Subject: Bench scroll saw for our hobby range

Hello,

We sell to model makers, toy makers and school workshops. They cut curves in wood and plastic, then reach for a second machine to grind and drill the details. We want one mains bench scroll saw with a work lamp and a handpiece on a flexible shaft. We expect to sell 12,000 a year.

Customers cut panels up to 700 mm wide, so they need 350 mm behind the blade, and boards up to 45 mm thick. The blade stroke should be at least 15 mm. Speed should go from 650 strokes a minute or slower, for plastics, to 1,400 or faster. The handpiece should reach 4,000 rpm and take shanks from 3 to 3.2 mm, including 1/8 inch.

Work needs support for at least 100 mm all round the blade. Cuts must be square or at any bevel up to 45 degrees, for mitres. A hand pressing with 80 N on the table's edge must not shift the angle.

The saw must take the pinned blades our shops stock: 133 x 3 x 0.3 mm, with pins 127 mm apart. It must also take a vacuum hose of 35 mm bore and M6 bench bolts, and run on 230 V, 50 Hz. It may be 700 mm long, front to back, and weigh 14 kg, so that one person can lift it.

The cut line must stay visible under the dust, thin work must not jump with the blade, and fingers must be kept off it. The lamp must work while the saw is stopped. After a power cut the saw must not start by itself. It has to pass EN 62841-1.

Our shelf price leaves 85 euros for the complete saw at the factory gate.

Regards,
Purchasing, hobby machines

# The design

**Keeping a thin blade upright, 350 mm from the frame**

The blade sets the loads. A strip 3 x 0.3 mm only cuts straight when it is pulled tight, so I plan on 100 N of tension and 30 N of cutting force. Whatever holds its ends has to reach 350 mm over the work and make 23 or more strokes a second.

The simplest saw has one rigid C-shaped arm. Pivoted 350 mm behind the blade, with half a stroke of 7.5 mm, it leans the blade by 7.5 / 350 = 0.021 rad each way. Through a 45 mm board that is 1 mm, which is too much for fitted parts. I use two parallel arms instead. Blade, arms and a rear rod form a parallelogram, so the blade stays upright.

The arms pivot 320 mm behind the blade, inside the upper and lower beams of a C-shaped frame. Their tails run on into the frame's back, which stands further behind. The reach is therefore longer than the 320 mm from blade to pivot: the frame's back comes closest at the top of the cutting height, 405 mm from the blade.

The rod joins the tails 112 mm behind the pivots, so it carries 100 x 320 / 112 = 286 N. A knob on top shortens it, which spreads the arm tips and tightens the blade. The tension puts 100 + 286 = 386 N on each pivot, shared by two sintered bronze bushes with 8 mm bores, 12 mm long: 193 / (8 x 12) = 2 MPa. The arms are die-cast I-beams, 14 mm wide. The upper one is worst loaded about 70 mm ahead of its pivot, where 25 N m on a section modulus of about 700 mm³ gives 35 MPa. The slot for the bellows leaves 14 x 9 mm, where 6.2 N m gives 33 MPa, or about 100 MPa at its sharp corners. Both stay below the fatigue strength of aluminium A380, about 140 MPa. If the blade breaks, a spring on the upper tail lifts the tip away from the work.

The blade's pins rock in vees of two small holders. I stamp these from 2 mm steel and case harden them, because machined blocks would spend money where the cost target has none.

**One motor, two speeds**

The saw wants 1,400 strokes a minute and the handpiece 4,000 rpm. A motor straight on the crank would leave the handpiece at stroke speed, and a second motor does not fit 85 euros. An induction motor on 50 Hz stays below 3,000 rpm. So I take one permanent-magnet DC motor, 120 W at 4,800 rpm. Its rear shaft end drives the flexible shaft directly, and a toothed belt on pulleys with 12 and 36 teeth turns the crank at 1,600 rpm.

The crank's throw is 6 mm. A 50 mm link joins it to the lower arm 220 mm ahead of the pivot, so the blade's stroke is 12 x 320 / 220 = 17.5 mm. If 60% of the 120 W reaches the shaft, the torque is 72 / 503 = 0.14 N m. Three times that, over 6 mm and through the arm's ratio, is about 49 N at the blade at mid-stroke, against the 30 N I planned.

Moving parts worth about 0.15 kg at the blade shake with 0.15 x 0.0087 x 168² = 37 N. The crank carries a counterweight against part of this. The base is grey iron with 5 mm walls, to put weight low down, and has three 6.6 mm holes for the bench bolts.

**A table that tilts round the blade**

The table is a ribbed, pear-shaped casting, a 254 mm circle round the blade with a narrower tail. Curved trunnions could put the tilt axis in its top face, but they are two more accurate parts. Two shoulder screws are cheaper, and put the axis 22 mm below the top. At 45 degrees the blade then crosses the top 22 mm off centre, so the plastic insert has a slot reaching 27 mm to that side.

A stamped quadrant under the table is clamped by an M6 knob at 70 mm radius. A hand pressing 80 N at 127 mm needs 80 x 127 / 70 = 145 N of friction there. A firm 1.5 N m on the knob gives 1.5 / (0.2 x 0.006) = 1,250 N of clamping, and one rubbing face at 0.15 holds 188 N. A screw under the table sets it square, and the end of the quadrant's slot stops it at 45 degrees.

**Sight, dust and fingers**

A square post on the frame's nose carries a forked foot that holds the work down, and a clear polycarbonate guard that swings up for blade changes. The upper arm squeezes a rubber bellows by about 14 mm a stroke, which blows the line clear without an electric pump. Below the table, a side cover and a drive hood enclose the lower arm, and the dust port draws from that space. Its tapered spout, 35.5 to 34.4 mm, wedges into the hose.

The lamp sits on a gooseneck and is fed after the fuse but ahead of the main switch, so it lights with the saw stopped. The main switch drops out when the mains fails. Its box and panel are flame-retardant ABS. A triac and rectifier set the motor's speed, and a trimmer on the board sets the slow end to 550 strokes a minute. The model shows only the bare board; the circuit, with its fuse, has still to be designed.

**Making 12,000 a year**

The frame is two die-cast halves with 2.5 mm walls and a flat seam, so the arms can be laid in from the side. Two dowels line up the bushes. The right half takes the upper dowel in a slot, because the distance between the reamed holes varies a little from part to part. Arms, table, link, front support and brackets are die cast too. The base is sand cast, which asks for even walls, draft and stock on the pads. Crank, pulleys and tension blocks are sintered, with cross holes drilled afterwards. Quadrant, pointer, foot and rear support are stamped. Covers, guard, knobs and port are moulded with draft. I buy the motor, belt, bearings, switches, lamp holder, gooseneck, flexible shaft and blade.

Bushes and dowels are pressed in first, and the lamp is wired in the open right half. Arms, bellows and tension rod go into the left half, and the frame is closed. The supports and the finished drive are bolted to the base, then the frame is set on. The link goes on before the frame's bolts are tightened, so that it lines the frame up with the crank. Control box, table, blade, side cover, post, guard and flexible shaft follow. Last come the speed test and the electrical tests.

**Against the brief**

- Reach: met, 405 mm at the closest point. Board thickness: met for square cuts, with 52 mm under the raised foot. Missed on steep bevels: at 45 degrees about 20 mm of board fits under the level foot, and at most 28 mm under the frame's nose with the foot tilted. A board that reaches more than 250 mm behind the blade also has to pass under the frame's upper beam, which is wider and lower than the nose and leaves about 19 mm. The nose can hardly rise, because the length of the stocked blades fixes the upper arm inside it, so I ask the buyer: how thick are the boards that customers cut at 45 degrees?
- Stroke: met, 17.5 mm.
- Speeds: 550 to 1,600 strokes a minute and 4,800 rpm at the handpiece by design; to be tested under load. I estimate that one board in a hundred cannot be trimmed to 550, and the speed test must catch it.
- Shanks: met, with a 3.25 mm collet. The price is that a 3 mm shank is loose in the collet's unslit rear and is gripped only at the front, so its run-out needs testing.
- Support round the blade: met, 126 mm at the top face, and 126 - 22 = 104 mm on the nearest side at 45 degrees. Bevel: met, 0 to 45 degrees. Holding 80 N at the edge: met on paper, to be tested.
- Blade, hose, bench bolts and supply: met, with pin seats 127 mm apart, a spout that tapers through 35 mm, 6.6 mm holes, and a motor, switches and lamp for 230 V.
- Length: met, 624 mm without the flexible shaft. Mass: 12 kg by design, to be weighed.
- Clear line, hold-down, and lamp with the saw stopped: provided; the blower is to be tested. The 30 N of cutting, 50 mm out, puts 30 x 50 / 12.5 = 120 MPa in the foot's 12 x 2.5 mm strip, against a yield strength of 235 MPa. No restart after a power cut: met by the switch.
- Fingers: missed as drawn. They and EN 62841-1 are to be tested once the guarding is complete. The guard is open behind and below, and the space round the blade is open toward the table. A flexible skirt under the table must close that space to fingers at every tilt; its shape has to be worked out. The one motor also moves the blade while the handpiece is in use, and turns the handpiece during sawing, so the drive needs a coupling that stops the idle tool; it isn't designed yet.
- Cost: not costed. The single motor, shoulder screws, stamped holders and bellows serve it, but parts, tooling and assembly must be priced against the 85 euros before release.

One more compromise: the guard does not tilt. With it down, I estimate that 20 mm of work passes at 45 degrees. To lay the foot flat on a bevel steeper than 10 degrees, the user has to swing the guard up. The foot must therefore carry a small clear guard of its own, which tilts with it and keeps fingers off the blade; its clearance to the upper arm has to be worked out, and it may cost some of the 28 mm. The model that follows has neither this guard nor the skirt nor the coupling yet, and I do not release the saw without all three.

design.py (build123d, millimetres) builds the pieces and their assembly, and ends with product, the parts list, where each made piece names the folder of its shop programs. Its other words: bodies: what moves as one, the first standing still; joins: how the copies of a body hold; joints: a tree, each at 0 in the pose drawn; stops: copies that meet at the end of a range; loops: pins that close a linkage; couples: gears, screws, belts and cables; springs: their two ends; cables: drawn only; order: each copy with the way it comes from, and how far; show: about six seconds of the product at work; along: threaded on before the wire is fixed; beside: lies by the product; carries: the load of its use; yearly: how many are made in a year; spec: the ratings, loads, sizes and flows of such a product. Part 1 of 3:

FILE: design.py
"""Bench scroll saw with lamp, guard and flexible shaft. The blade stands on the Z axis, at mid-stroke."""

from collections import namedtuple
from math import asin, atan2, cos, degrees, radians, sin, sqrt, tan

from build123d import *


UP, DOWN, FORE, AFT, LEFT, RIGHT = (0, 0, 1), (0, 0, -1), (1, 0, 0), (-1, 0, 0), (0, -1, 0), (0, 1, 0)
CUT = Mode.SUBTRACT
DRAFT, PLASTIC_DRAFT = 2, 1
PITCH = {3: 0.5, 4: 0.7, 5: 0.8, 6: 1, 7: 0.75, 10: 1}
Bore = namedtuple("Bore", "at along d depth thread reamed", defaults=(0, False))  # thread: its length

# Arms and blade
PIVOT_X, PIVOT_D, LOWER_Z = -320, 8, 127
PIN_SPAN, PIN_D, PIN_DROP = 127, 1.1, 5  # pinned scroll saw blade 133 x 3 x 0.3, pins 5 inches apart
UPPER_Z = LOWER_Z + PIN_SPAN
ARM_HALF, HUB_HALF = 7, 9
TIP_H, TIP_END, HOLDER_SCREW_X = 7.6, -5, -10.5
HOLDER_T, HOLDER_R, HOLDER_W, HOLDER_BACK, HOOK_DEPTH, HOOK_LIP, SLIT = 2, 1, 12, -24, 2.2, 3, 0.6
VEE = HOLDER_R * (1 - sqrt(2)) - PIN_D / 2 - 0.05  # where the flanks of a holder's vee meet, from the blade's pin
ROD_X, ROCKER_RISE, ROCKER_D, ROCKER_FLAT = -432, 10, 12, 3.5
SLACK = 3  # how far the knob slackens before a lock nut on the rod's end stops it
SPRING_X, SPRING_PEG_Z, PEG_D, SPRING_D, SPRING_WIRE, TAIL_DROP = -450, 190, 5, 10, 1.2, 2
SPRING_LENGTH = UPPER_Z - TAIL_DROP - SPRING_PEG_Z - PEG_D / 2
BUSH_D, BUSH_LENGTH, BUSH_FLANGE, PIVOT_LENGTH = 12, 12, 2, 45
THRUST_T, WAVE_H = 0.5, 1  # a PTFE washer each side of a hub, and on the right a light wave spring against end play
LEFT_BUSH_Y, RIGHT_BUSH_Y = HUB_HALF + THRUST_T, HUB_HALF + THRUST_T + WAVE_H
BELLOWS_X, BELLOWS_Z, BELLOWS_WALL, NECK_D, NECK_TOP, BEAD_D = -55, UPPER_Z + 5, 0.9, 20, 24, 23
BUTTON_D, STEM_D, BUTTON_Z = 13, 9, (-4.6, -2.1)  # the bellows' foot, in a T-slot of the upper arm
CAP_T, CAP_NIPPLE = 1.5, 11

# Drive: a T5 toothed belt, 260 long, reduces 3 to 1
CRANK_X, CRANK_Z, THROW, LINK_LENGTH = -106, 72, 6, 50
LINK_X, LINK_Y = CRANK_X + THROW, -ARM_HALF - 2
MOTOR_X, MOTOR_Y, MOTOR_D, MOTOR_LENGTH, MOTOR_SHAFT_D, MOTOR_PCD = CRANK_X + 67.3, 47, 64, 110, 8, 46
LARGE_TEETH, LARGE_D, SMALL_TEETH, SMALL_D, BELT_Y = 36, 56.5, 12, 18.3, 28
SHAFT_D, SHAFT_Y, SHAFT_LENGTH, SHAFT_FLAT, FLAT_LENGTH = 10, 6.5, 63, 0.8, 20
PLATE_Y, BEARING_BOSS_Y, CRANK_LENGTH, SET_SCREW_Y = MOTOR_Y - 4, 68, 25, (12, 22.5, 21)
RUNNER_X, RUNNER_BOLT_Y = (-140, -68), (22, 60)
TRAY_W, TRAY_RIM, HOOD_T, HOOD_SCREWS = 72, PLATE_Y - BELT_Y + 1, 2, [(34, 30.5), (89, 21.5)]  # about the crank shaft, seen from the left
CRANK_BOSS, LINK_BOSS_D, HOOD_Y = -ARM_HALF - LINK_Y, 8.2, PLATE_Y - TRAY_RIM
HOOD_REAR, HOOD_FRONT, HOOD_TOP, ROOF_Z, ROOF_Y, ROOF_X, HOOD_RIBS = -284, 21, 157, 145, -7.5, (-276, -44), (-222, -150, -30)
HOOD_LUG, HOOD_LUG_T = (-195, 104), 6.5  # on the base
BELT_TRAVEL = 2  # the motor slides in slots to tension the belt
N7, PRESS = 0.01, 0.03  # seats are reamed so much under size: for a flanged bearing, and for a pivot pin

# Base
BASE_WALL, BASE_HALF, BASE_FRONT, BASE_RIGHT = 5, 54.5, -13, 170
DECK_Z, BRIDGE_Z, RIM, PAD_STOCK = 31, 95, 7, 2
PAD_Z, SEAT_Z, PAD_T = DECK_Z + 2, 103, 7
BENCH_HOLES = [(-86, -63), (-86, 178.5), (-390, 0)]  # for M6 bench bolts
HOUSING_BOLT_X, HOUSING_BOLT_Y = (-354, -336), 18
REAR_BOLTS, FRONT_BOLTS = [(-274, 17), (-274, 32)], [(-38, -38), (-38, 18)]
SEAT_BOLTS = [(x, s * HOUSING_BOLT_Y) for x in HOUSING_BOLT_X for s in (-1, 1)] + REAR_BOLTS
DECK_BOLTS = [(x, y) for x in RUNNER_X for y in RUNNER_BOLT_Y] + FRONT_BOLTS
CORD_CLAMP, CLAMP_SPAN, CLAMP_H, CORD_D = (-130, 140), 20, 10, 6.5  # anchors the mains cord to the deck
CLAMP_SCREWS = [(CORD_CLAMP[0] + s * CLAMP_SPAN / 2, CORD_CLAMP[1]) for s in (-1, 1)]
SEAT_PAD = (-366, -260, -32, 44)
DECK_PADS = [(-148, -60, 12, 70), (-50, -18, -48, 28)]

# Housing
HOUSING_HALF, NOSE_HALF, WALL = 28, 19, 2.5
HOUSING_TOP, NOSE_TOP, NOSE_BOTTOM, NOSE_END = 289, 281, 240, -35
HOUSING = [(-303, 104, 8), (-303, 152, 8), (-418, 152, 36), (-404, 235, 12), (-250, 235, 8),
           (-186, HOUSING_TOP, 8), (-456, HOUSING_TOP, 18), (-514, 104, 48)]
FOOT_PAD = (-366, -312, 24)  # from, to, half width
SEAM_SCREWS = [(-478, 140), (-462, 225), (-398, 277), (-268, 277)]  # from the right side
DOWELS, DOWEL_D, DOWEL_LENGTH = [(-400, 112), (-336, 281)], 4, 16  # they keep the bushes of both halves in line
DOWEL_SLOT_W, DOWEL_SLOT_DEPTH, DOWEL_TRAVEL = DOWEL_D + 0.04, 9, 0.6  # the right half takes the upper dowel in a slot that points at the lower one
DOWEL_ANGLE = degrees(atan2(DOWELS[1][1] - DOWELS[0][1], DOWELS[1][0] - DOWELS[0][0]))
LUG_X, LUG_Z, LUG_HALF = -357, 294, 9
SWITCH_X, SWITCH_Y, SWITCH_Z, SWITCH_BODY = -246, 17, HOUSING_TOP + 1.5, (19, 12.7)  # in the right half, beside the arm
NOSE_SCREW_X, NOSE_SCREW_Z = (-78, -92), 273.5
LEAD_GLAND, EARTH_SCREW, BOSS_Y = (-385, 128), (-458, 122), 16  # in the right half
LEAD_CLIPS = [(-436, 205), (-350, 250), (-285, 250), (-354, 275), (-290, 276)]  # three for the supply and two for the lamp's lead

# Table and its supports
TABLE_Z, TABLE_R, TABLE_REAR, TABLE_RIM, TABLE_T, TABLE_STOCK = 175, 127, -287, 13, 3.5, 0.3
TILT_Z, TILT = 153, 45
INSERT_D, INSERT_T, OPENING_D, LEDGE, LEG_W, LEG_Y, KEY_X, KEY_W = 78, 3, 70, TABLE_RIM - 3, 8, 35.6, -38, 5
LUG_T, FRONT_LUG_X, REAR_LUG_X, SHOULDER, SHOULDER_D, SHOULDER_THREAD = 7, 52, -286, 7.2, 7.9, 9
SUPPORT_X, SUPPORT_T, REAR_T, REAR_R = 30, 4, 3, 3
QUADRANT_T, QUADRANT_R, QUADRANT_IN, QUADRANT_OUT, SLOT_R, SLOT_W, LOCK_ANGLE = 2, 2, 53, 80, 70, 6.4, 28
QUADRANT_SCREWS, TICK_R, TICK = [(43, -73), (43, -60)], 59, (7, 0.6)
POINTER_R, POINTER_T, POINTER_ANGLE = 42, 1, 35
STOP_X, STOP_Y, STOP_Z, OVERTRAVEL = 14, 33, 124, 2  # the screw that sets the table square
PORT_Z, PORT_D, PORT_END, PORT_SCREWS = 54, 35, 74, [(-24, 59), (23, 45)]  # takes a 35 mm vacuum hose
COVER_Y, COVER_BREAK, COVER_TOP = 57, 97, (20, 143)
COVER_SCREWS = [(-173, 51), (23, 82.5)]

# Control box; its own X and Y run across and up from its middle
BOX_Y, BOX_Z, BOX_W, BOX_H, BOX_DEPTH, PANEL_T = 89, 86.5, 102, 77, 50, 3
FLANGE_X, FLANGE_T, BOX_SCREWS = SUPPORT_X + 3, 3, [(-2, 116), (31, 116), (32, 70)]
PANEL_SCREWS = [(x * (BOX_W / 2 - 6), y * (BOX_H / 2 - 6)) for x in (-1, 1) for y in (-1, 1)]
START_STOP, START_STOP_BODY, SPEED_KNOB = (-19, 7), (46, 26), (30, 5)
GLANDS, GLAND_HOLE = [(-22, 24), (1, 24), (24, 24)], 12.2  # for the lamp's cable, the cord and the motor's cable
BOARD_W, BOARD_H, BOARD_T, BOARD_Y, BOARD_X = 76, 44, 1.6, -11, 11
BOARD_SCREWS = [(x * (BOARD_W / 2 - 4), y * (BOARD_H / 2 - 4)) for x in (-1, 1) for y in (-1, 1)]
BOARD_PADS = {"live": (-35, -9.5), "fused": (-3, -9.5), "run": (26, 19.5), "neutral": (35, 5.5),
              "motor plus": (-31, 6.5), "motor minus": (-5, 6.5), "pot a": (9, -18.5), "pot b": (13.8, -18.5)}
TABS = [(x * 12, y * 7) for x in (-1, 1) for y in (-1, 1)]  # of the start-stop switch
KNOB_SCREW_Z, POT_BUSH = 10, 8  # under the speed knob

# Post, foot and guard
POST_X, POST_Y, POST, POST_BOTTOM, POST_TOP = -54.5, -28, 8, 240, 353.5
BRACKET_BOTTOM, BRACKET_TOP, POST_KNOB_Z, GUIDE = 263, 277, 270, POST + 0.2
FOOT_Z, FOOT_T, FOOT_R, FOOT_W, FOOT_SCREW_Z = 227, 2.5, 2.5, 12, 247
PRONG_Y, PRONG_W = (-10, 8), 6  # the prongs' inner edges; the left one still clears the blade when the foot is tilted
FOOT_PIN, FOOT_PIN_D = (-2, 10), 2  # from the foot's screw; it ends the foot's tilt
CLIP_SCREW_Z, CLIP_RISE, CLIP_OUT, CLIP_T = 252.5, 8, 3.4, 1.4
NOZZLE_START, NOZZLE_D, NOZZLE_WALL = (-72, POST_Y - POST / 2 - CLIP_OUT, CLIP_SCREW_Z + CLIP_RISE), 4, 0.5
NOZZLE_LEGS, NOZZLE_R, NOZZLE_BEND, NOZZLE_WAY = (27, 24), 18, 52, (0, 1, -1)
HINGE_Z, GUARD_TOP, GUARD_BOTTOM, GUARD_RISE, GUARD_WALL, GUARD_SWING = 349, 355, 236, 4.5, 2, 106
POST_TRAVEL = 63  # until the guard's ear meets the bracket: enough for the tilted foot to reach the tilted table
KNOB_H, KNOB_BOLT_Z, STUD = 25, 18, 12
TENSION_KNOB_H, ROD_HEAD_Z, ROD_LENGTH, ROD_D, ROD_THREAD, ROD_FLAT = 61, 58, 204, 5.4, 35, 7

# Lamp
LAMP_X, LAMP_Y, LAMP_SEAT, SLEEVE_H, NIPPLE = -376, 14, HOUSING_TOP + 1, 35, 10
NECK_RADII, NECK_KNEE, NECK_STRAIGHT = (50, 180), 48, 186
LAMP_DIP, SHADE_ROLL, FERRULE_LENGTH, CUP_LENGTH, CUP_BORE, SHADE_BORE, COLLAR = 7, 20, 28, 28, 30, 26.4, 3
SHADE_SPIGOT, BARB_AT, BARB_W, BARB_CATCH = 5, 2.5, 5, 0.35  # two barbs hold the shade in windows of the cup
SPIGOT_OVAL = 0.3  # the spigot's sides stand back, so that the cup's mouth can spring oval over the barbs

# Handpiece; its own Z runs forward from the front of the grip
HAND_AT, HAND_ANGLE, GRIP_D, GRIP_LENGTH, HAND_LENGTH = (-25, -180), 34.5, 17.5, 55, 113
HAND_BEARINGS, LOCK_HOLE_Z, LOCK_HOLE_D, SPINDLE_END, NOSE_Z, CLIP_GROOVE = (-20, -34), -11.5, 3, -45, 6, (4, 0.75)
COLLET_BORE, COLLET_D, COLLET_HEAD, COLLET_Z, COLLET_SLIT, COLLET_LEAD = 3.25, 4.4, 5.8, (-5, 8), 0.4, 0.2  # for shanks of 3 to 3.2 mm and 1/8 inch
NUT_Z, NUT_LENGTH, NUT_THREAD, NUT_AF, NUT_MOUTH = -1.5, 13, 8, 9, 4
CORE_SQUARE, SOCKET_DEPTH, FERRULE, SPIGOT = 2.5, 6, 23, 20
RELIEF_D, RELIEF_WIRE, RELIEF_TURNS, RELIEF_PITCH = 11, 1, 9, 6.8
END_TURNS, END_PITCH = 2, 1.3
RELIEF_LENGTH = RELIEF_TURNS * RELIEF_PITCH + END_TURNS * END_PITCH + RELIEF_WIRE


# ---------------------------------------------------------------- features

def at(point, way=UP):
    return Location(Plane(point, z_dir=way))


def side(x, y, z):
    """The place of a piece that is drawn as seen from the left."""
    return Location(Plane((x, y, z), x_dir=FORE, z_dir=LEFT))


def front(x, y, z):
    """The place of a piece that is drawn as seen from the front."""
    return Location(Plane((x, y, z), x_dir=RIGHT, z_dir=FORE))


def swung(r, angle):
    """The point at that radius and angle from straight down, toward the left."""
    return -r * sin(radians(angle)), -r * cos(radians(angle))


def outline(*corners):
    """A polygon; a third number rounds that corner."""
    with BuildSketch() as s:
        Polygon(*[c[:2] for c in corners], align=None)
        for x, y, r in (c for c in corners if len(c) == 3 and c[2]):
            fillet(s.vertices().sort_by_distance((x, y, 0))[0], r)
    return s.sketch


def oblong(x0, x1, y0, y1, r=0):
    return outline((x0, y0, r), (x1, y0, r), (x1, y1, r), (x0, y1, r))


def disc(d, x=0, y=0):
    return Pos(x, y) * Face(Wire.make_circle(d / 2))


def slotted(x, y, travel, w):
    with BuildSketch() as s:
        SlotCenterToCenter(travel, w)
    return Pos(x, y) * s.sketch


def inset(sketch, wall):
    return Face(sketch.face().outer_wire().offset_2d(-wall, kind=Kind.INTERSECTION))


def prism(sketch, start, end, draft=0, edge=0):
    """The sketch extruded along Z from start to end; it narrows by the draft, and edge rounds its far end."""
    high = abs(end - start)
    with BuildPart() as p:
        for face in sketch.faces():
            solid = Solid.extrude_taper(face, (0, 0, high), draft) if draft else Solid.extrude(face, (0, 0, high))
            add(solid if solid.center().Z > 0 else solid.mirror(Plane.XY))
        if edge:
            fillet(p.edges().group_by(Axis.Z)[-1], edge)
    return Pos(Z=start) * (p.part if end > start else p.part.mirror(Plane.XY))


def pad(sketch, start, end, draft=0, edge=0, on=Plane.XY, mode=Mode.ADD):
    add(on.location * prism(sketch, start, end, draft, edge), mode=mode)


def pocket(sketch, start, end, draft=0, edge=0, on=Plane.XY):
    pad(sketch, start, end, draft, edge, on, CUT)


def turned(*profile, mode=Mode.ADD):
    """Revolves a profile of (radius, z) about Z."""
    add(Solid.revolve(Plane.XZ.location * outline(*profile).face(), 360, Axis.Z), mode=mode)


def hexagon(across_flats):
    with BuildSketch() as s:
        RegularPolygon(across_flats / 2, 6, major_radius=False)
    return s.sketch


def fold(x0, x1, y, way, t, r):
    """A right-angled bend from the sheet's edge at y (way: the side that edge faces) up to a flange."""
    with BuildSketch() as s:
        add(disc(2 * (r + t), y, r + t))
        add(disc(2 * r, y, r + t), mode=CUT)
        add(oblong(y, y + way * (r + t), 0, r + t), mode=Mode.INTERSECT)
    pad(s.sketch, x0, x1, on=Plane.YZ)


def drill(bores):
    for b in bores:
        r = (b.d - PITCH[b.d] if b.thread else b.d) / 2
        with Locations(at(b.at, b.along)):
            turned((0, 0), (r, 0), (r, b.depth), (0, b.depth + r * tan(radians(31))), mode=CUT)
            if b.thread:
                pocket(disc(b.d), 0, b.thread)


def tapped(point, along, d, through):
    return Bore(point, along, d, through + 3.6 * PITCH[d], through + 2 * PITCH[d])


def mirrored(bores):
    return [b._replace(at=(*b.at[:2], -b.at[2]), along=(*b.along[:2], -b.along[2])) for b in bores]


# ---------------------------------------------------------------- frame

BASE_BORES = [tapped((COVER_SCREWS[0][0], -BASE_HALF, COVER_SCREWS[0][1]), RIGHT, 5, 8), *[Bore((x, y, RIM), DOWN, 6.6, 9) for x, y in BENCH_HOLES]]
BASE_BORES += [tapped((HOOD_LUG[0], HOOD_Y, HOOD_LUG[1]), RIGHT, 4, HOOD_LUG_T), *[tapped((x, y, DECK_Z), DOWN, 4, BASE_WALL) for x, y in CLAMP_SCREWS]]
DECK, BRIDGE = oblong(-177, BASE_FRONT, -BASE_HALF, BASE_RIGHT, 9), oblong(-400, -150, -BASE_HALF, BASE_HALF)


def hump(plan, *profile):
    return prism(plan, 0, BRIDGE_Z, DRAFT) & Plane.XZ.location * prism(outline(*profile), -90, 90)


def base_room():
    """The hollow under bridge and deck, and the arch through the bridge."""
    roof = BRIDGE_Z - BASE_WALL
    with BuildPart() as p:
        add(hump(inset(BRIDGE, BASE_WALL), (-376, 0), (-161, 0), (-176, roof, 3), (-362, roof, 3)))
        add(hump(inset(BRIDGE, -25), (-347, 0), (-187, 0), (-200, 64, 4), (-330, 64, 4)))
        pad(inset(DECK, BASE_WALL), 0, PAD_Z - PAD_T, DRAFT, 3)
        pad(inset(oblong(*SEAT_PAD, 8), BASE_WALL), roof - 1, SEAT_Z - PAD_T, DRAFT)
        with Locations(BENCH_HOLES[:2]):
            pocket(disc(31), DECK_Z - 4, 0, DRAFT)
    return p.part


def make_base(machined=True):
    """Grey iron shell, open underneath: a high bridge for the housing and a low deck for the drive."""
    stock = 0 if machined else PAD_STOCK
    with BuildPart() as p:
        add(hump(BRIDGE, (-381, 0), (-156, 0), (-172, BRIDGE_Z, 7), (-366, BRIDGE_Z, 7)))
        add(hump(oblong(-389, -170, -BASE_HALF - RIM, BASE_HALF + RIM, 6), (-390, 0), (-181, 0), (-195, 70, 10), (-334.5, 70, 10), (-351.5, RIM), (-390, RIM)))
        pad(oblong(-389, -370, -BASE_HALF, BASE_HALF), 0, RIM, DRAFT)
        pad(DECK, 0, DECK_Z, DRAFT, 4)
        pad(oblong(-186, BASE_FRONT + 4, -BASE_HALF - RIM, BASE_RIGHT + RIM, 6), 0, RIM, DRAFT)
        for (x, y), turn in zip(BENCH_HOLES, (0, 180, -90)):
            pad(Location((x, y), turn) * outline((-36, 4), (0, -13, 25), (36, 4)), 0, RIM, DRAFT)
        pad(oblong(*SEAT_PAD, 8), BRIDGE_Z - 3, SEAT_Z + stock, DRAFT)
        for plan in DECK_PADS:
            pad(oblong(*plan, 5), DECK_Z - 1, PAD_Z + stock, DRAFT)
        pad(oblong(HOOD_LUG[0] - 8, HOOD_LUG[0] + 8, HOOD_Y, HOOD_Y + HOOD_LUG_T, 1), BRIDGE_Z - 1, HOOD_LUG[1] + 7, 1.2)
        add(base_room(), mode=CUT)
        with Locations(BENCH_HOLES[:2]):
            pocket(disc(21), DECK_Z, RIM, DRAFT)
        if machined:
            drill([Bore((x, y, SEAT_Z), DOWN, 6.6, 9) for x, y in SEAT_BOLTS])
            drill([Bore((x, y, PAD_Z), DOWN, 6.6, 9) for x, y in DECK_BOLTS])
            drill(BASE_BORES)
    return p.part


def housing_bores(left):
    """In the coordinates of a half: X along the saw, Y up, Z out from the seam."""
    bores = [Bore((PIVOT_X, z, HOUSING_HALF), DOWN, BUSH_D, 19, reamed=True) for z in (LOWER_Z, UPPER_Z)]
    bores += [tapped((x, SEAT_Z, HOUSING_BOLT_Y), (0, 1, 0), 6, 10) for x in HOUSING_BOLT_X]
    bores += [Bore((x, z, 0), UP, DOWEL_D + (-0.02 if left else 0.02), DOWEL_LENGTH / 2 + 2, reamed=True) for x, z in (DOWELS if left else DOWELS[:1])]
    if left:
        bores += [Bore((x, z, 0), UP, 4, 13, 10.5) for x, z in SEAM_SCREWS]
        return bores + [Bore((x, NOSE_SCREW_Z, NOSE_HALF), DOWN, 4.5, 20) for x in NOSE_SCREW_X] + [tapped((LUG_X, LUG_Z, 0), UP, 3, LUG_HALF)]
    bores += [Bore((x, NOSE_SCREW_Z, 0), UP, 4, 12, 9) for x in NOSE_SCREW_X]
    bores += [Bore((x, z, BOSS_Y), UP, 4, 9.3, 8) for x, z in (EARTH_SCREW, *LEAD_CLIPS)]
    return bores + [Bore((LUG_X, LUG_Z, 0), UP, 3.4, 10), tapped((LAMP_X, LAMP_SEAT, LAMP_Y), (0, -1, 0), 10, NIPPLE)]


NOSE = oblong(-275, NOSE_END, NOSE_BOTTOM, NOSE_TOP, 6)


def tied(x, y, r, wall):
    """A boss that runs into the wall above or below it."""
    end = y - r if wall > y else y + r
    return outline((x - r, end, r - 0.5), (x + r, end, r - 0.5), (x + r, wall), (x - r, wall))

def housing_room(left):
    """The hollow of a half, round its bosses and ribs, with notches for the arms, the tension knob and the bellows."""
    floor, nose_floor = HOUSING_HALF - WALL, NOSE_HALF - WALL
    with BuildPart() as p:
        pad(inset(outline(*HOUSING), WALL), 0, floor, DRAFT, 4.5)
        pad(inset(NOSE, WALL), 0, nose_floor, DRAFT, 2.5)
        for z, low, high in ((LOWER_Z, 105, 151), (UPPER_Z, 236, 288)):
            pocket(disc(20, PIVOT_X, z), floor, (LEFT_BUSH_Y if left else RIGHT_BUSH_Y) + BUSH_FLANGE, DRAFT)
            pocket(oblong(PIVOT_X - 1.6, PIVOT_X + 1.6, low, high), floor, 18, DRAFT)
        for x in HOUSING_BOLT_X:
            pocket(oblong(x - 6.5, x + 6.5, 105, SEAT_Z + 10.5), floor, 11, DRAFT)
        pocket(disc(PEG_D + 2 * floor * tan(radians(DRAFT)), SPRING_X, SPRING_PEG_Z), floor, 0, DRAFT)
        for x in NOSE_SCREW_X:
            pocket(tied(x, NOSE_SCREW_Z, 4.5, NOSE_TOP), nose_floor, 0, 1)
        for x, y in SEAM_SCREWS:
            pocket(disc(9.6, x, y) if left else tied(x, y, 7.2, HOUSING_TOP) if y > UPPER_Z else disc(14.4, x, y), floor, 0, 1.5)
        for x, y in DOWELS:
            pocket(tied(x, y, 4.6, HOUSING_TOP if y > UPPER_Z else SEAT_Z), floor, 0, 1.5)
        if not left:
            pocket(oblong(LAMP_X - 10, LAMP_X + 10, LAMP_SEAT - NIPPLE, HOUSING_TOP), floor, 5, DRAFT)
            with Locations(EARTH_SCREW, *LEAD_CLIPS):
                pocket(disc(9), floor, BOSS_Y, DRAFT)
            pad(disc(GLAND_HOLE, *LEAD_GLAND), floor, HOUSING_HALF)
            pad(oblong(SWITCH_X - 12, SWITCH_X + 12, HOUSING_TOP - 12, SWITCH_Z - 2.2), 0, floor - 0.5, 1)  # leaves the switch a panel of 2.5
        pad(outline((-150, 236), (-30, 236), (-30, 272), (-44, 272), (-44, 246), (-150, 246)), 0, 12, DRAFT)
        pad(oblong(-312, -298, 109, 147), 0, 19, DRAFT)
        pad(disc(18, ROD_X), -HOUSING_TOP - 2, -HOUSING_TOP + 5, on=Plane.XZ)
        pad(disc(NECK_D + 0.1, BELLOWS_X), -NOSE_TOP - 2, -NOSE_TOP + 4, on=Plane.XZ)
    return p.part


def switch_opening():
    w, h = SWITCH_BODY
    return Plane.XZ * prism(oblong(SWITCH_X - w / 2 - 0.2, SWITCH_X + w / 2 + 0.2, SWITCH_Y - h / 2 - 0.15, SWITCH_Y + h / 2 + 0.15), -SWITCH_Z, 3 - SWITCH_Z)


def make_housing(left, machined=True):
    """One die-cast half of the C-frame. The right half is mirrored last."""
    seats = [(*FOOT_PAD, SEAT_Z, 109)]
    if not left:
        seats += [(LAMP_X - 11.5, LAMP_X + 11.5, 25, HOUSING_TOP - 6, LAMP_SEAT), (SWITCH_X - 15, SWITCH_X + 15, HOUSING_HALF - 0.5, HOUSING_TOP - 6, SWITCH_Z)]
    with BuildPart() as p:
        pad(outline(*HOUSING), 0, HOUSING_HALF, DRAFT, 7)
        pad(NOSE, 0, NOSE_HALF, DRAFT, 5)
        for x0, x1, half, low, high in seats:
            pad(outline((x0, 0), (x1, 0), (x1 - 1, half), (x0 + 1, half)), -low, -high, on=Plane.XZ)
        pad(oblong(LUG_X - 8.5, LUG_X + 8.5, HOUSING_TOP - 3, LUG_Z + 4), 0, LUG_HALF, 0.6)
        add(housing_room(left), mode=CUT)
        if not left:
            add(switch_opening(), mode=CUT)
            with Locations(SEAM_SCREWS):
                pocket(disc(4.6), 0, 3, 1.5)
                pocket(disc(10), HOUSING_HALF, 3, 1.5)
        if machined:
            drill(housing_bores(left))
            if not left:
                pocket(Location(DOWELS[1], DOWEL_ANGLE) * slotted(0, 0, DOWEL_TRAVEL, DOWEL_SLOT_W), 0, DOWEL_SLOT_DEPTH)
    return p.part if left else p.part.mirror(Plane.XY)


def make_pivot_bush():
    """Pressing it in closes its bore by 0.03, which leaves the pin 0.05 of play."""
    with BuildPart() as p:
        pad(disc(16), 0, BUSH_FLANGE)
        pad(disc(BUSH_D + 0.05), BUSH_FLANGE, BUSH_LENGTH)
        pocket(disc(PIVOT_D + 0.09), 0, BUSH_LENGTH)
    return p.part


def make_pivot_cap():
    """A soft plug; the bore squeezes its barb."""
    r = BUSH_D / 2
    with BuildPart() as p:
        pad(disc(27), 0, 2.2, 3, 1.5)
        turned((0, 0), (r, 0), (r + 0.3, -2.5), (r - 0.2, -4.5), (0, -4.5))
        pocket(disc(9), -4.5, 0, PLASTIC_DRAFT)
    return p.part


def cover_section(wall=0):
    """What lies behind the side cover's outer face, less the wall: (height, out from the middle)."""
    y, z = COVER_TOP
    far = 1.4
    tip = (COVER_BREAK + far * (z - COVER_BREAK), COVER_Y + far * (y - COVER_Y))
    section = outline((-20, -40), (tip[0], -40), tip, (COVER_BREAK, COVER_Y, 8), (-20, COVER_Y))
    return inset(section, wall) if wall else section


def make_side_cover():
    """Drawn from the left, like the housing. Its upper part leans in, to clear the tilted table."""
    top = COVER_TOP[1]
    shape = outline((-302, 81, 2), (-195, 81, 2), (-181, 30, 2), (30, 33, 2), (30, top - 3, 2), (-248, top - 3), (-254, top + 3, 2),
                    (-281, top + 3, 2), (-302, COVER_BREAK, 6))
    with BuildPart() as p:
        pad(cover_section(), -310, 40, on=Plane.YZ)
        pocket(cover_section(WALL), -310, 40, on=Plane.YZ)
        pad(shape, 10, COVER_Y + 1, PLASTIC_DRAFT, mode=Mode.INTERSECT)
        x, z = COVER_SCREWS[0]
        pad(disc(10, x, z), COVER_Y - 1, BASE_HALF - (z - 5) * tan(radians(DRAFT)), PLASTIC_DRAFT)
        with Locations(COVER_SCREWS):
            pocket(disc(5.5), COVER_Y, COVER_Y - 6, PLASTIC_DRAFT)
    return p.part


# ---------------------------------------------------------------- arms, blade and tension

TAIL_X, BLADE_X = ROD_X - PIVOT_X, -PIVOT_X  # from the pivot


def arm_bores(upper):
    bores = [Bore((0, 0, HUB_HALF), DOWN, PIVOT_D - PRESS, 2 * HUB_HALF + 2, reamed=True), Bore((TAIL_X, -3, 0), (0, 1, 0), 8, 27),
             Bore((BLADE_X + HOLDER_SCREW_X, 7, 0), (0, -1, 0), 4.5, 25)]
    return bores if upper else bores + [tapped((LINK_X - PIVOT_X, -PIN_DROP, -LINK_Y), DOWN, 5, ARM_HALF - LINK_Y)]


def make_arm(upper, machined=True):
    """A ribbed I-beam about its pivot. The tail's notch wraps round its rocker; the tip seats a blade holder."""
    tip, back = BLADE_X + TIP_END, BLADE_X + HOLDER_BACK - 2
    if upper:
        seat, lip, land = -PIN_DROP + HOOK_DEPTH, ROCKER_RISE + 2.5, BELLOWS_Z - UPPER_Z
        low, high, ribs = seat, seat + TIP_H, (-104, -55, 0, 65, 115, 165, 215, 254)
        shape = outline((TAIL_X - 11, -TAIL_DROP), (-98, -TAIL_DROP), (0, -14, 60), (70, -8), (170, -5), (240, -9), (276, -9), (back, low),
                        (back, land), (245, land), (170, 11), (0, 13.5), (-98, lip), (TAIL_X - 11, lip))
    else:
        seat, lip = -PIN_DROP - HOOK_DEPTH, ROCKER_RISE - 2.5
        low, high, ribs = seat - TIP_H, seat, (-104, -55, 0, 65, 115, 165, 215, 225, 294)
        shape = outline((TAIL_X - 11, lip), (-98, lip), (0, low, 60), (back, low), (back, high), (220, 5), (0, 14),
                        (-98, 22), (TAIL_X - 11, 22))
    bays = [inset(shape, 3) & oblong(a + 1.5, b - 1.5, -30, 30) for a, b in zip(ribs, ribs[1:]) if b - a > 30]
    with BuildPart() as p:
        pad(shape, 0, ARM_HALF, DRAFT)
        pad(oblong(back - 1, tip, low, high), 0, ARM_HALF, 0.7)
        for bay in bays:
            pocket(bay, ARM_HALF, 1.5, 3)
        pad(disc(16.6), 0, HUB_HALF, DRAFT)
        pocket(disc(ROCKER_D + 0.3, TAIL_X, ROCKER_RISE), ARM_HALF, 0, 1)
        if upper:
            eye = SPRING_X - PIVOT_X
            pad(oblong(eye - 6, TAIL_X - 9, -TAIL_DROP, 8), 0, 1.5)
            pocket(disc(4, eye, 2.5), 0, 1.5)
            pocket(inset(shape, 3) & oblong(274.5, 287, -30, 30), ARM_HALF, 1.5, 3)
            slot = [(BUTTON_D / 2 + 0.3, BUTTON_Z[0] - 0.3), (BUTTON_D / 2 + 0.3, BUTTON_Z[1] + 0.2), (STEM_D / 2 + 0.3, BUTTON_Z[1] + 0.2), (STEM_D / 2 + 0.3, 2)]
            pocket(Pos(BELLOWS_X - PIVOT_X, land) * outline(*slot, *[(-x, y) for x, y in slot[::-1]]), ARM_HALF, 0, 1)
        mirror(about=Plane.XY)
        if not upper:
            pad(disc(LINK_BOSS_D, LINK_X - PIVOT_X, -PIN_DROP), ARM_HALF, -LINK_Y, DRAFT)
        if machined:
            drill(arm_bores(upper))
    return p.part


def make_blade_holder():
    """A strip with a vee across its end; the blade's pin, at the origin, rocks in the vee, and a sawn slit locates the blade sideways."""
    t, r, h, root2 = HOLDER_T, HOLDER_R, HOOK_DEPTH, sqrt(2)
    knee = VEE - h
    strip = outline((HOLDER_BACK, h), (knee, h, r + t), (0, VEE, r), (HOOK_LIP, HOOK_LIP + VEE),
                    (HOOK_LIP + t / root2, HOOK_LIP + VEE - t / root2), (0, VEE - t * root2, r + t),
                    (knee - t * tan(radians(22.5)), h - t, r), (HOLDER_BACK, h - t))
    with BuildPart() as p:
        pad(strip, -HOLDER_W / 2, HOLDER_W / 2)
        pocket(oblong(TIP_END, 6, -5, 5), -SLIT / 2, SLIT / 2)
        pocket(disc(4.5, HOLDER_SCREW_X), -5, 5, on=Plane.XZ)
    return p.part


def make_blade():
    pitch, first = 25.4 / 15, 12
    teeth = [c for k in range(61) for c in ((0.7, first + k * pitch), (1.5, first + k * pitch - 0.1))]
    with BuildPart() as p:
        pad(outline((-1.5, -3), (1.5, -3), (1.5, first - pitch), *teeth, (1.5, PIN_SPAN + 3), (-1.5, PIN_SPAN + 3)), -0.15, 0.15)
        with Locations((0, 0), (0, PIN_SPAN)):
            Cylinder(PIN_D / 2, 5)
    return p.part


def rocker_bore(nut):
    return tapped((0, ROCKER_FLAT, 0), (0, -1, 0), 6, 10) if nut else Bore((0, ROCKER_FLAT, 0), (0, -1, 0), 6.4, 11)


def make_rocker(nut, machined=True):
    """The tension wedge, or with a thread the tension nut: a barrel with one flat."""
    with BuildPart() as p:
        Cylinder(ROCKER_D / 2, 2 * ARM_HALF)
        pocket(oblong(-8, 8, ROCKER_FLAT, 8), -ARM_HALF, ARM_HALF)
        if machined:
            drill([rocker_bore(nut)])
    return p.part


def make_tension_knob():
    """A fluted stem and a hollow cone, moulded over the head of the tension rod."""
    h = TENSION_KNOB_H
    with BuildPart() as p:
        turned((0, 0), (6, 0), (7.2, h - 17), (19, h - 4), (18.8, h - 2), (17, h - 2), (6.8, h - 14), (6.5, h, 2), (0, h))
        with PolarLocations(8.4, 6):
            pocket(disc(6), 0, h - 17, PLASTIC_DRAFT)
        with PolarLocations(24.5, 6):
            pocket(disc(15), h - 9, h, PLASTIC_DRAFT)
        add(Pos(Z=ROD_HEAD_Z) * make_tension_rod(), mode=CUT)
    return p.part


def make_tension_rod():
    """From its top, which is hammered flat to key it into the knob. The M6 thread is rolled."""
    flat, neck, r = oblong(-0.2 * ROD_D, 0.2 * ROD_D, -0.98 * ROD_D, 0.98 * ROD_D, 0.1), -ROD_FLAT - 1.2 * ROD_D, ROD_D / 2
    with BuildPart() as p:
        pad(flat, 0, -ROD_FLAT)
        loft([Pos(Z=-ROD_FLAT) * flat, Pos(Z=neck) * oblong(-r - 0.05, r + 0.05, -r - 0.05, r + 0.05, r)])
        pad(disc(ROD_D), neck, -ROD_LENGTH)
        pad(disc(6), ROD_THREAD - ROD_LENGTH, -ROD_LENGTH)
    return p.part


def make_arm_spring():
    """Hooked from the upper arm's tail to a peg in the housing; it lifts the tip if the blade breaks."""
    return make_ring(SPRING_D - 2 * SPRING_WIRE, SPRING_D, SPRING_LENGTH)


def bellows_folds():
    """(radius, z) of the outside of three folds and the neck, between the arm and the housing's roof."""
    roof, neck = NOSE_TOP - WALL - BELLOWS_Z - 0.5, NECK_D / 2
    folds = [(15.8, k * roof / 6, BELLOWS_WALL + 0.4) if k % 2 else (9.3, k * roof / 6, 0.4) for k in range(1, 6)]
    return [(neck, 0.4), *folds, (neck, roof, 0.4)]


def bellows_room(top=NECK_TOP):
    section = outline((-5, -5), (NECK_D / 2, -5), *bellows_folds(), (NECK_D / 2, top + 2), (-5, top + 2))
    return Solid.revolve(Plane.XZ.location * (inset(section, BELLOWS_WALL) & oblong(0, 20, 1.5, top)).face(), 360, Axis.Z)


def make_bellows():
    """Soft rubber: a button for the arm, and a wide neck that lets the mould's core out and whose bead lies on the housing."""
    low, high = BUTTON_Z
    bead = NOSE_TOP - BELLOWS_Z
    with BuildPart() as p:
        turned((0, low), (BUTTON_D / 2, low, 0.8), (BUTTON_D / 2, high, 0.8), (STEM_D / 2, high), (STEM_D / 2, 0), (NECK_D / 2, 0), *bellows_folds(),
               (NECK_D / 2, bead), (BEAD_D / 2, bead, 0.5), (BEAD_D / 2, NECK_TOP, 0.5), (0, NECK_TOP))
        add(bellows_room(), mode=CUT)
    return p.part


def cap_bore():
    with BuildPart() as p:
        pad(disc(NECK_D - 4.4), -4.5, 0, DRAFT)
        pad(disc(2.6), 0, CAP_NIPPLE, 0.6)
    return p.part


def make_bellows_cap():
    """From its flange. It squeezes the bellows' neck against the housing, and its nipple takes the 3 mm hose."""
    r = NECK_D / 2 - BELLOWS_WALL + 0.2
    with BuildPart() as p:
        turned((0, -4.5), (r - 0.6, -4.5), (r - 0.05, -3.5), (r, 0), (BEAD_D / 2, 0), (BEAD_D / 2, CAP_T, 0.5), (2.5, CAP_T), (2, CAP_NIPPLE), (0, CAP_NIPPLE))
        add(cap_bore(), mode=CUT)
    return p.part


# ---------------------------------------------------------------- drive

def motor_bracket_bores():
    bores = [Bore((0, 0, 0), DOWN, 22 - N7, BEARING_BOSS_Y - PLATE_Y + 2, reamed=True)]
    bores += [Bore((x, y, TRAY_RIM), DOWN, 4, 10.5, 8.5) for x, y in HOOD_SCREWS]
    return bores + [tapped((x - CRANK_X, PAD_Z - CRANK_Z, PLATE_Y - y), (0, 1, 0), 6, 10) for x in RUNNER_X for y in RUNNER_BOLT_Y]


def tray_plan():
    return slotted((MOTOR_X - CRANK_X) / 2, 0, MOTOR_X - CRANK_X, TRAY_W)


def make_motor_bracket(machined=True):
    """A tray round the belt, drawn from the left about the crank shaft, on two hollow runners."""
    motor, back, foot = MOTOR_X - CRANK_X, PLATE_Y - MOTOR_Y, PAD_Z - CRANK_Z
    near, far = (PLATE_Y - y for y in RUNNER_BOLT_Y)
    with BuildPart() as p:
        pad(tray_plan(), back, TRAY_RIM, DRAFT)
        pad(oblong(-41, -27, foot + 5, -12), back, 0, 1)
        pocket(inset(tray_plan(), 3), TRAY_RIM, 0, DRAFT, 1.5)
        with Locations(HOOD_SCREWS):
            pad(disc(9.4), 0, TRAY_RIM, DRAFT)
        with Locations([(x - CRANK_X, foot) for x in RUNNER_X]):
            for end in (near + 7, far - 7):
                pad(oblong(-6.5, 6.5, -2, 10.5), back, end, 1)
            pocket(oblong(-3.2, 3.2, far + 7, near - 7, 2), 0, -7, 3, on=Plane.XZ)
        split(bisect_by=Plane((0, foot, 0), z_dir=(0, 1, 0)))
        pad(disc(31), back, PLATE_Y - BEARING_BOSS_Y, DRAFT)
        for y, w in ((0, 24.4), (MOTOR_PCD / 2, 5.7), (-MOTOR_PCD / 2, 5.7)):
            pocket(slotted(motor, y, BELT_TRAVEL, w), back, 0, DRAFT)
        if machined:
            drill(motor_bracket_bores())
    return p.part


def hood_cups(wall=0):
    """Over the crank with its link, and over the hub of the small pulley."""
    return [prism(disc(d - 2 * wall, x), TRAY_RIM, PLATE_Y - y - wall, PLASTIC_DRAFT, 3 - wall) for d, x, y in ((65, 0, -23), (30, MOTOR_X - CRANK_X, 13))]


def link_slot():
    return Plane.XZ * prism(oblong(-10, 19, PLATE_Y - LINK_Y - 1.5, PLATE_Y - LINK_Y + 7, 1), -TRAY_W / 2, -23, PLASTIC_DRAFT)


def make_drive_hood():
    """Shuts the tray, and is the right wall and the roof of the room that the lower arm beats in: with the side cover it keeps fingers out,
    and the dust in for the port. The link passes a slot in the crank's cup, and its screw a hole in the cup's end."""
    place, face, low, bridge = Pos(-CRANK_X, -CRANK_Z), TRAY_RIM + HOOD_T, PAD_Z + 1, BRIDGE_Z + 1.5
    wall = outline((HOOD_REAR, 114, 2), (-263, 114, 2), (-257, bridge, 2), (-170, bridge, 3), (-159, low, 2), (HOOD_FRONT, low, 2), (HOOD_FRONT, HOOD_TOP, 4),
                   (ROOF_X[1] + 8, HOOD_TOP, 4), (ROOF_X[1] + 2, ROOF_Z), (HOOD_REAR, ROOF_Z, 2))
    with BuildPart() as p:
        pad(place * wall, TRAY_RIM, face, PLASTIC_DRAFT)
        pad(place * oblong(*ROOF_X, ROOF_Z - 2.6, ROOF_Z - 0.2), face, PLATE_Y - ROOF_Y, 0.7)
        for x in HOOD_RIBS:
            pad(place * oblong(x - 0.8, x + 0.8, bridge + 2, ROOF_Z - 1 if x < ROOF_X[1] else HOOD_TOP - 2), face, face + 6, PLASTIC_DRAFT)
        for x in RUNNER_X:
            pocket(place * oblong(x - 7, x + 7, PAD_Z, PAD_Z + 11), TRAY_RIM, face)
        add(hood_cups())
        add([*hood_cups(HOOD_T), link_slot()], mode=CUT)
        pocket(disc(10, THROW), TRAY_RIM, 80)
        with Locations(HOOD_SCREWS):
            pocket(disc(4.5), TRAY_RIM, face)
        pocket(place * disc(5.5, *HOOD_LUG), TRAY_RIM, face)
    return p.part


def make_crank_shaft():
    with BuildPart() as p:
        turned((0, 0), (SHAFT_D / 2 - 0.5, 0), (SHAFT_D / 2, 0.5), (SHAFT_D / 2, SHAFT_LENGTH), (6.7, SHAFT_LENGTH),
               (6.7, SHAFT_LENGTH + 3, 0.5), (0, SHAFT_LENGTH + 3))
        pocket(oblong(-5, 5, SHAFT_D / 2 - SHAFT_FLAT, 6), 0, FLAT_LENGTH)
    return p.part


CRANK_BORES = [Bore((THROW, 0, CRANK_BOSS), DOWN, 5, 13.5, 12.2), Bore((0, 13, -ARM_HALF - SET_SCREW_Y[0]), (0, -1, 0), 4, 12, 10)]


def make_crank(machined=True):
    """A hub with a blind bore, a boss for the link's bearing, and a counterweight opposite it."""
    with BuildPart() as p:
        pad(disc(56) & outline((6, -8), (6, 8), (-30, 34), (-30, -34)), 0, -10)
        pad(disc(26), 0, -CRANK_LENGTH)
        pad(disc(LINK_BOSS_D, THROW), 0, CRANK_BOSS)
        pocket(disc(SHAFT_D + 0.05), -CRANK_LENGTH, -ARM_HALF - SHAFT_Y)
        if machined:
            drill(CRANK_BORES)
    return p.part


def pulley_bore(large):
    return Bore((0, 12, BELT_Y - SET_SCREW_Y[1]), (0, -1, 0), 4, 11, 9) if large else Bore((0, 9, BELT_Y - SET_SCREW_Y[2]), (0, -1, 0), 4, 8, 6.5)


def make_pulley(large, machined=True):
    """Drawn from the left, from the belt's near edge. Each pulley has one flange, on opposite sides."""
    d, teeth = (LARGE_D, LARGE_TEETH) if large else (SMALL_D, SMALL_TEETH)
    with BuildSketch() as wheel:
        Circle(d / 2)
        with PolarLocations(d / 2, teeth):
            Polygon((-1.5, -0.8), (0.3, -1.6), (0.3, 1.6), (-1.5, 0.8), align=None, mode=CUT)
    with BuildPart() as p:
        if large:
            pad(disc(24), BELT_Y + ARM_HALF - CRANK_LENGTH, 1)
            pad(wheel.sketch, 1, -10.5)
            pad(disc(d + 5), -10.5, -12.5)
            pad(disc(13.4), -12.5, BELT_Y - PLATE_Y + 1.5)
        else:
            pad(disc(18), 11, 2.5)
            pad(disc(d + 5), 2.5, 0.5)
            pad(wheel.sketch, 0.5, -11)
        pocket(disc((SHAFT_D if large else MOTOR_SHAFT_D) + 0.05), -15, 15)
        if machined:
            drill([pulley_bore(large)])
    return p.part

def make_belt():
    # Its back only: the teeth that lie in the pulleys' grooves are left off
    span = MOTOR_X - CRANK_X
    lean = asin((LARGE_D - SMALL_D) / 2 / span)
    with BuildPart() as p:
        for extra, mode in ((2, Mode.ADD), (0, CUT)):
            ends = [(x + (d + extra) / 2 * sin(lean), (d + extra) / 2 * cos(lean)) for x, d in ((0, LARGE_D), (span, SMALL_D))]
            with BuildSketch():
                with BuildLine():
                    (a, b), (c, d) = ends
                    Line((a, b), (c, d))
                    ThreePointArc((c, d), (span + (SMALL_D + extra) / 2, 0), (c, -d))
                    Line((c, -d), (a, -b))
                    ThreePointArc((a, -b), (-(LARGE_D + extra) / 2, 0), (a, b))
                make_face()
            extrude(amount=10, dir=DOWN, mode=mode)
    return p.part


LINK_BORES = [Bore((0, y, 3), DOWN, 16.02, 8, reamed=True) for y in (0, LINK_LENGTH)]


def make_link(machined=True):
    with BuildPart() as p:
        pad(oblong(-7, 7, 0, LINK_LENGTH), 0, 3, 3)
        with Locations((0, 0), (0, LINK_LENGTH)):
            pad(disc(23), 0, 3, 3)
        pocket(oblong(-4, 4, 13, LINK_LENGTH - 13, 2), 3, 1.5, 5)
        mirror(about=Plane.XY)
        if machined:
            drill(LINK_BORES)
    return p.part


SOCKET_FLOOR = MOTOR_LENGTH + 10 - SPIGOT - 1


def make_motor():
    """Along Z from its mounting face, the shaft toward -Z. The far end has the outlet for the flexible shaft."""
    with BuildPart() as p:
        turned((0, -3), (12, -3), (12, 0), (MOTOR_D / 2, 0, 2), (MOTOR_D / 2, MOTOR_LENGTH, 6), (9, MOTOR_LENGTH), (9, MOTOR_LENGTH + 10), (0, MOTOR_LENGTH + 10))
        pad(oblong(-10, 10, 28, MOTOR_D / 2 + 11, 1), MOTOR_LENGTH - 22, MOTOR_LENGTH - 6)  # a shut terminal box, with its own cable clamp
        pocket(disc(MOTOR_SHAFT_D + 0.1), -3, MOTOR_LENGTH)
        pocket(disc(10), SOCKET_FLOOR, MOTOR_LENGTH + 10)
        with PolarLocations(MOTOR_PCD / 2, 2, 90):
            pocket(disc(5), 0, 9)
    return p.part


def make_motor_shaft():
    with BuildPart() as p:
        pad(disc(MOTOR_SHAFT_D), -30, SOCKET_FLOOR)
        pocket(oblong(-4, 4, 3.5, 5), -30, -15)
        pocket(square(CORE_SQUARE + 0.1), SOCKET_FLOOR - SOCKET_DEPTH - 1, SOCKET_FLOOR)
    return p.part


# ---------------------------------------------------------------- table

LOCK_AT, POINTER_AT = [(y, TILT_Z + z) for y, z in (swung(SLOT_R, LOCK_ANGLE), swung(POINTER_R, POINTER_ANGLE))]
FRONT_SHOULDER_X, REAR_SHOULDER_X = FRONT_LUG_X + 0.1, REAR_LUG_X + 0.1
TABLE_BORES = [Bore((x, 0, TILT_Z - TABLE_Z), way, 8, LUG_T + 2, reamed=True) for x, way in ((FRONT_LUG_X + LUG_T + 1, AFT), (REAR_LUG_X - 1, FORE))]
TABLE_BORES += [Bore((x, y, -TABLE_RIM), UP, 4, 9.5, 7.2) for x, y in QUADRANT_SCREWS]


def table_opening():
    """Through the ledge, with a notch for each leg of the insert and one for its key."""
    with BuildPart() as p:
        for plan in (disc(OPENING_D), oblong(-LEG_W / 2 - 0.5, LEG_W / 2 + 0.5, -LEG_Y - 0.4, LEG_Y + 0.4), oblong(KEY_X - 0.6, 0, -KEY_W / 2 - 0.6, KEY_W / 2 + 0.6)):
            pad(plan, -INSERT_T - LEDGE, -INSERT_T, 1)
    return p.part


def make_table(machined=True):
    """A ribbed, pear-shaped plate, about the blade and from its top face, with a lug at each end of the tilt axis."""
    with BuildSketch() as plan:
        Circle(TABLE_R)
        add(outline((TABLE_REAR, -31, 22), (-90, -63), (-90, 63), (TABLE_REAR, 31, 22)))
        fillet(plan.vertices().filter_by_position(Axis.X, -125, -100), 60)
    with BuildSketch() as bays:
        add(inset(plan.sketch, 3))
        Circle(INSERT_D / 2 + 3.5, mode=CUT)
        for angle in (0, 60, 120):
            Rectangle(600, 2.5, rotation=angle, mode=CUT)
        with Locations((-130, 0), (-180, 0), (-230, 0)):
            Rectangle(2.5, 200, mode=CUT)
    axis = TILT_Z - TABLE_Z
    with BuildPart() as p:
        pad(plan.sketch, -TABLE_RIM, 0 if machined else TABLE_STOCK, DRAFT)
        pocket(bays.sketch, -TABLE_RIM, -TABLE_T, 3)
        with Locations(QUADRANT_SCREWS):
            pad(disc(10), -TABLE_T, -TABLE_RIM, DRAFT)
        pad(disc(8, 38.5, -64), -TABLE_T, -TABLE_RIM, DRAFT)  # joins the quadrant's bosses to their rib
        for x, r in ((FRONT_LUG_X, 21), (REAR_LUG_X, 8.5)):
            lug = prism(oblong(x, x + LUG_T, -r - 0.4, r + 0.4), -TABLE_T, axis - r, 1)
            add(lug & Plane.YZ.location * prism(outline((-r - 1, 0), (-r - 1, axis - r, r), (r + 1, axis - r, r), (r + 1, 0)), x, x + LUG_T))
        pocket(disc(INSERT_D), -INSERT_T, 1)
        add(table_opening(), mode=CUT)
        if machined:
            drill(TABLE_BORES)
    return p.part


def make_table_insert():
    """One slot lets the blade lean as the table tilts; the other lets it in. Two legs snap under the ledge, and a push from below frees them.
    Turned round, it stands proud on its key."""
    slots = outline((-7, -3.5), (14, -3.5), (14, 40), (10, 40), (10, 3), (3, 3), (3, 27, 2), (-3, 27, 2), (-3, 3), (-7, 3))
    with BuildPart() as p:
        pad(disc(INSERT_D - 0.3), 0, INSERT_T)
        pad(oblong(KEY_X, KEY_X + 2, -KEY_W / 2, KEY_W / 2), 0, -4, PLASTIC_DRAFT)
        catch = -LEDGE - 0.1
        for s in (-1, 1):
            leg = [(LEG_Y - 1.3, 0), (LEG_Y, 0), (LEG_Y, catch + 0.4), (LEG_Y + 0.9, catch - 0.5), (LEG_Y - 0.2, catch - 3), (LEG_Y - 1, catch - 3)]
            pad(outline(*[(s * y, z) for y, z in leg[::-s]]), -LEG_W / 2, LEG_W / 2, on=Plane.YZ)
        pocket(slots, 0, INSERT_T)
    return p.part


def make_shoulder_screw():
    """From the shoulder's end; the thread points to -Z."""
    with BuildPart() as p:
        turned((0, -SHOULDER_THREAD), (2.5, -SHOULDER_THREAD), (3, 0.5 - SHOULDER_THREAD), (3, 0), (SHOULDER_D / 2, 0), (SHOULDER_D / 2, SHOULDER),
               (6.5, SHOULDER), (6.5, SHOULDER + 4.5, 0.8), (0, SHOULDER + 4.5))
        pocket(hexagon(4), SHOULDER + 1.5, SHOULDER + 4.5)
    return p.part


SUPPORT_TAPS = [*BOX_SCREWS, *PORT_SCREWS, POINTER_AT]
SUPPORT_BORES = [Bore((0, TILT_Z, FRONT_SHOULDER_X - SUPPORT_X), DOWN, 6, 14, 11), tapped((*LOCK_AT, 0), DOWN, 6, 11)]
SUPPORT_BORES += [tapped((y, z, 0), DOWN, 4, 8) for y, z in SUPPORT_TAPS]
SUPPORT_BORES += [tapped((y, PAD_Z, x - SUPPORT_X), (0, 1, 0), 6, 10) for x, y in FRONT_BOLTS]
SUPPORT_BORES += [tapped((-BASE_HALF, COVER_SCREWS[1][1], COVER_SCREWS[1][0] - SUPPORT_X), FORE, 5, 9)]
SUPPORT_BORES += [tapped((STOP_Y, STOP_Z, STOP_X - SUPPORT_X), (0, -1, 0), 4, 9)]


def make_front_support(machined=True):
    """Drawn from the front: a plate with the table's pivot, and a tray with two cheeks that reaches back onto the deck."""
    reach, left, right = FRONT_BOLTS[0][0] - 8 - SUPPORT_X, -BASE_HALF, FRONT_BOLTS[1][1] + 6.5
    plate = outline((left, PAD_Z), (38, PAD_Z, 3), (38, 124, 6), (7, TILT_Z + 2), (-7, TILT_Z + 2), (left, 95, 6))
    slope = outline((PAD_Z, 1), (PAD_Z, reach), (PAD_Z + 9, reach), (92, -14), (92, 1))
    with BuildPart() as p:
        for y0, y1 in ((left, left + 4.5), (right - 4.5, right)):
            pad(oblong(y0, y1, PAD_Z - 2, 92), 0, reach, 0.7)
        pad(slope, left, right, on=Plane.YZ, mode=Mode.INTERSECT)
        pad(oblong(left + 2, right - 2, PAD_Z - 2, PAD_Z + 4), 0, reach, 0.7)
        for _, y in FRONT_BOLTS:
            pad(oblong(y - 6.5, y + 6.5, PAD_Z - 2, PAD_Z + 10.4), 0, reach, 0.7)
            pocket(oblong(y - 3.2, y + 3.2, reach + 15, -12, 2), -PAD_Z, -PAD_Z - 6.5, 3, on=Plane.XZ)
        split(bisect_by=Plane((0, PAD_Z, 0), z_dir=(0, 1, 0)))
        pad(plate, 0, -SUPPORT_T, DRAFT)
        pad(disc(16, 0, TILT_Z), 0, -SUPPORT_T, DRAFT)
        pad(disc(16, 0, TILT_Z), 0, FRONT_SHOULDER_X - SUPPORT_X, DRAFT)
        pocket(disc(9, 0, TILT_Z), -SUPPORT_T, 5, 3)
        pad(disc(13, *LOCK_AT), -SUPPORT_T, -11, 3)
        pad(oblong(33.8, 37.8, 60, STOP_Z - 1), -SUPPORT_T, 2 - SUPPORT_X, 0.7)  # backs the control box when a button is struck
        pad(oblong(STOP_Y - 4.4, STOP_Y + 4.4, STOP_Z - 9, STOP_Z), -SUPPORT_T, STOP_X - 5 - SUPPORT_X, 0.7)
        with Locations(SUPPORT_TAPS):
            pad(disc(9), -SUPPORT_T, -8, 3)
        pad(oblong(left + 2, left + 9, COVER_SCREWS[1][1] - 5, COVER_SCREWS[1][1] + 5), -SUPPORT_T, -12.5, DRAFT)
        pocket(disc(PORT_D - 4, 0, PORT_Z), 0, -SUPPORT_T, DRAFT)
        if machined:
            drill(SUPPORT_BORES)
    return p.part


REAR_X = REAR_SHOULDER_X - REAR_T
REAR_BORES = [Bore((0, TILT_Z, REAR_T), DOWN, 6.1, REAR_T + 1)] + [Bore((y, SEAT_Z, x - REAR_X), (0, 1, 0), 6.6, REAR_T + 1) for x, y in REAR_BOLTS]
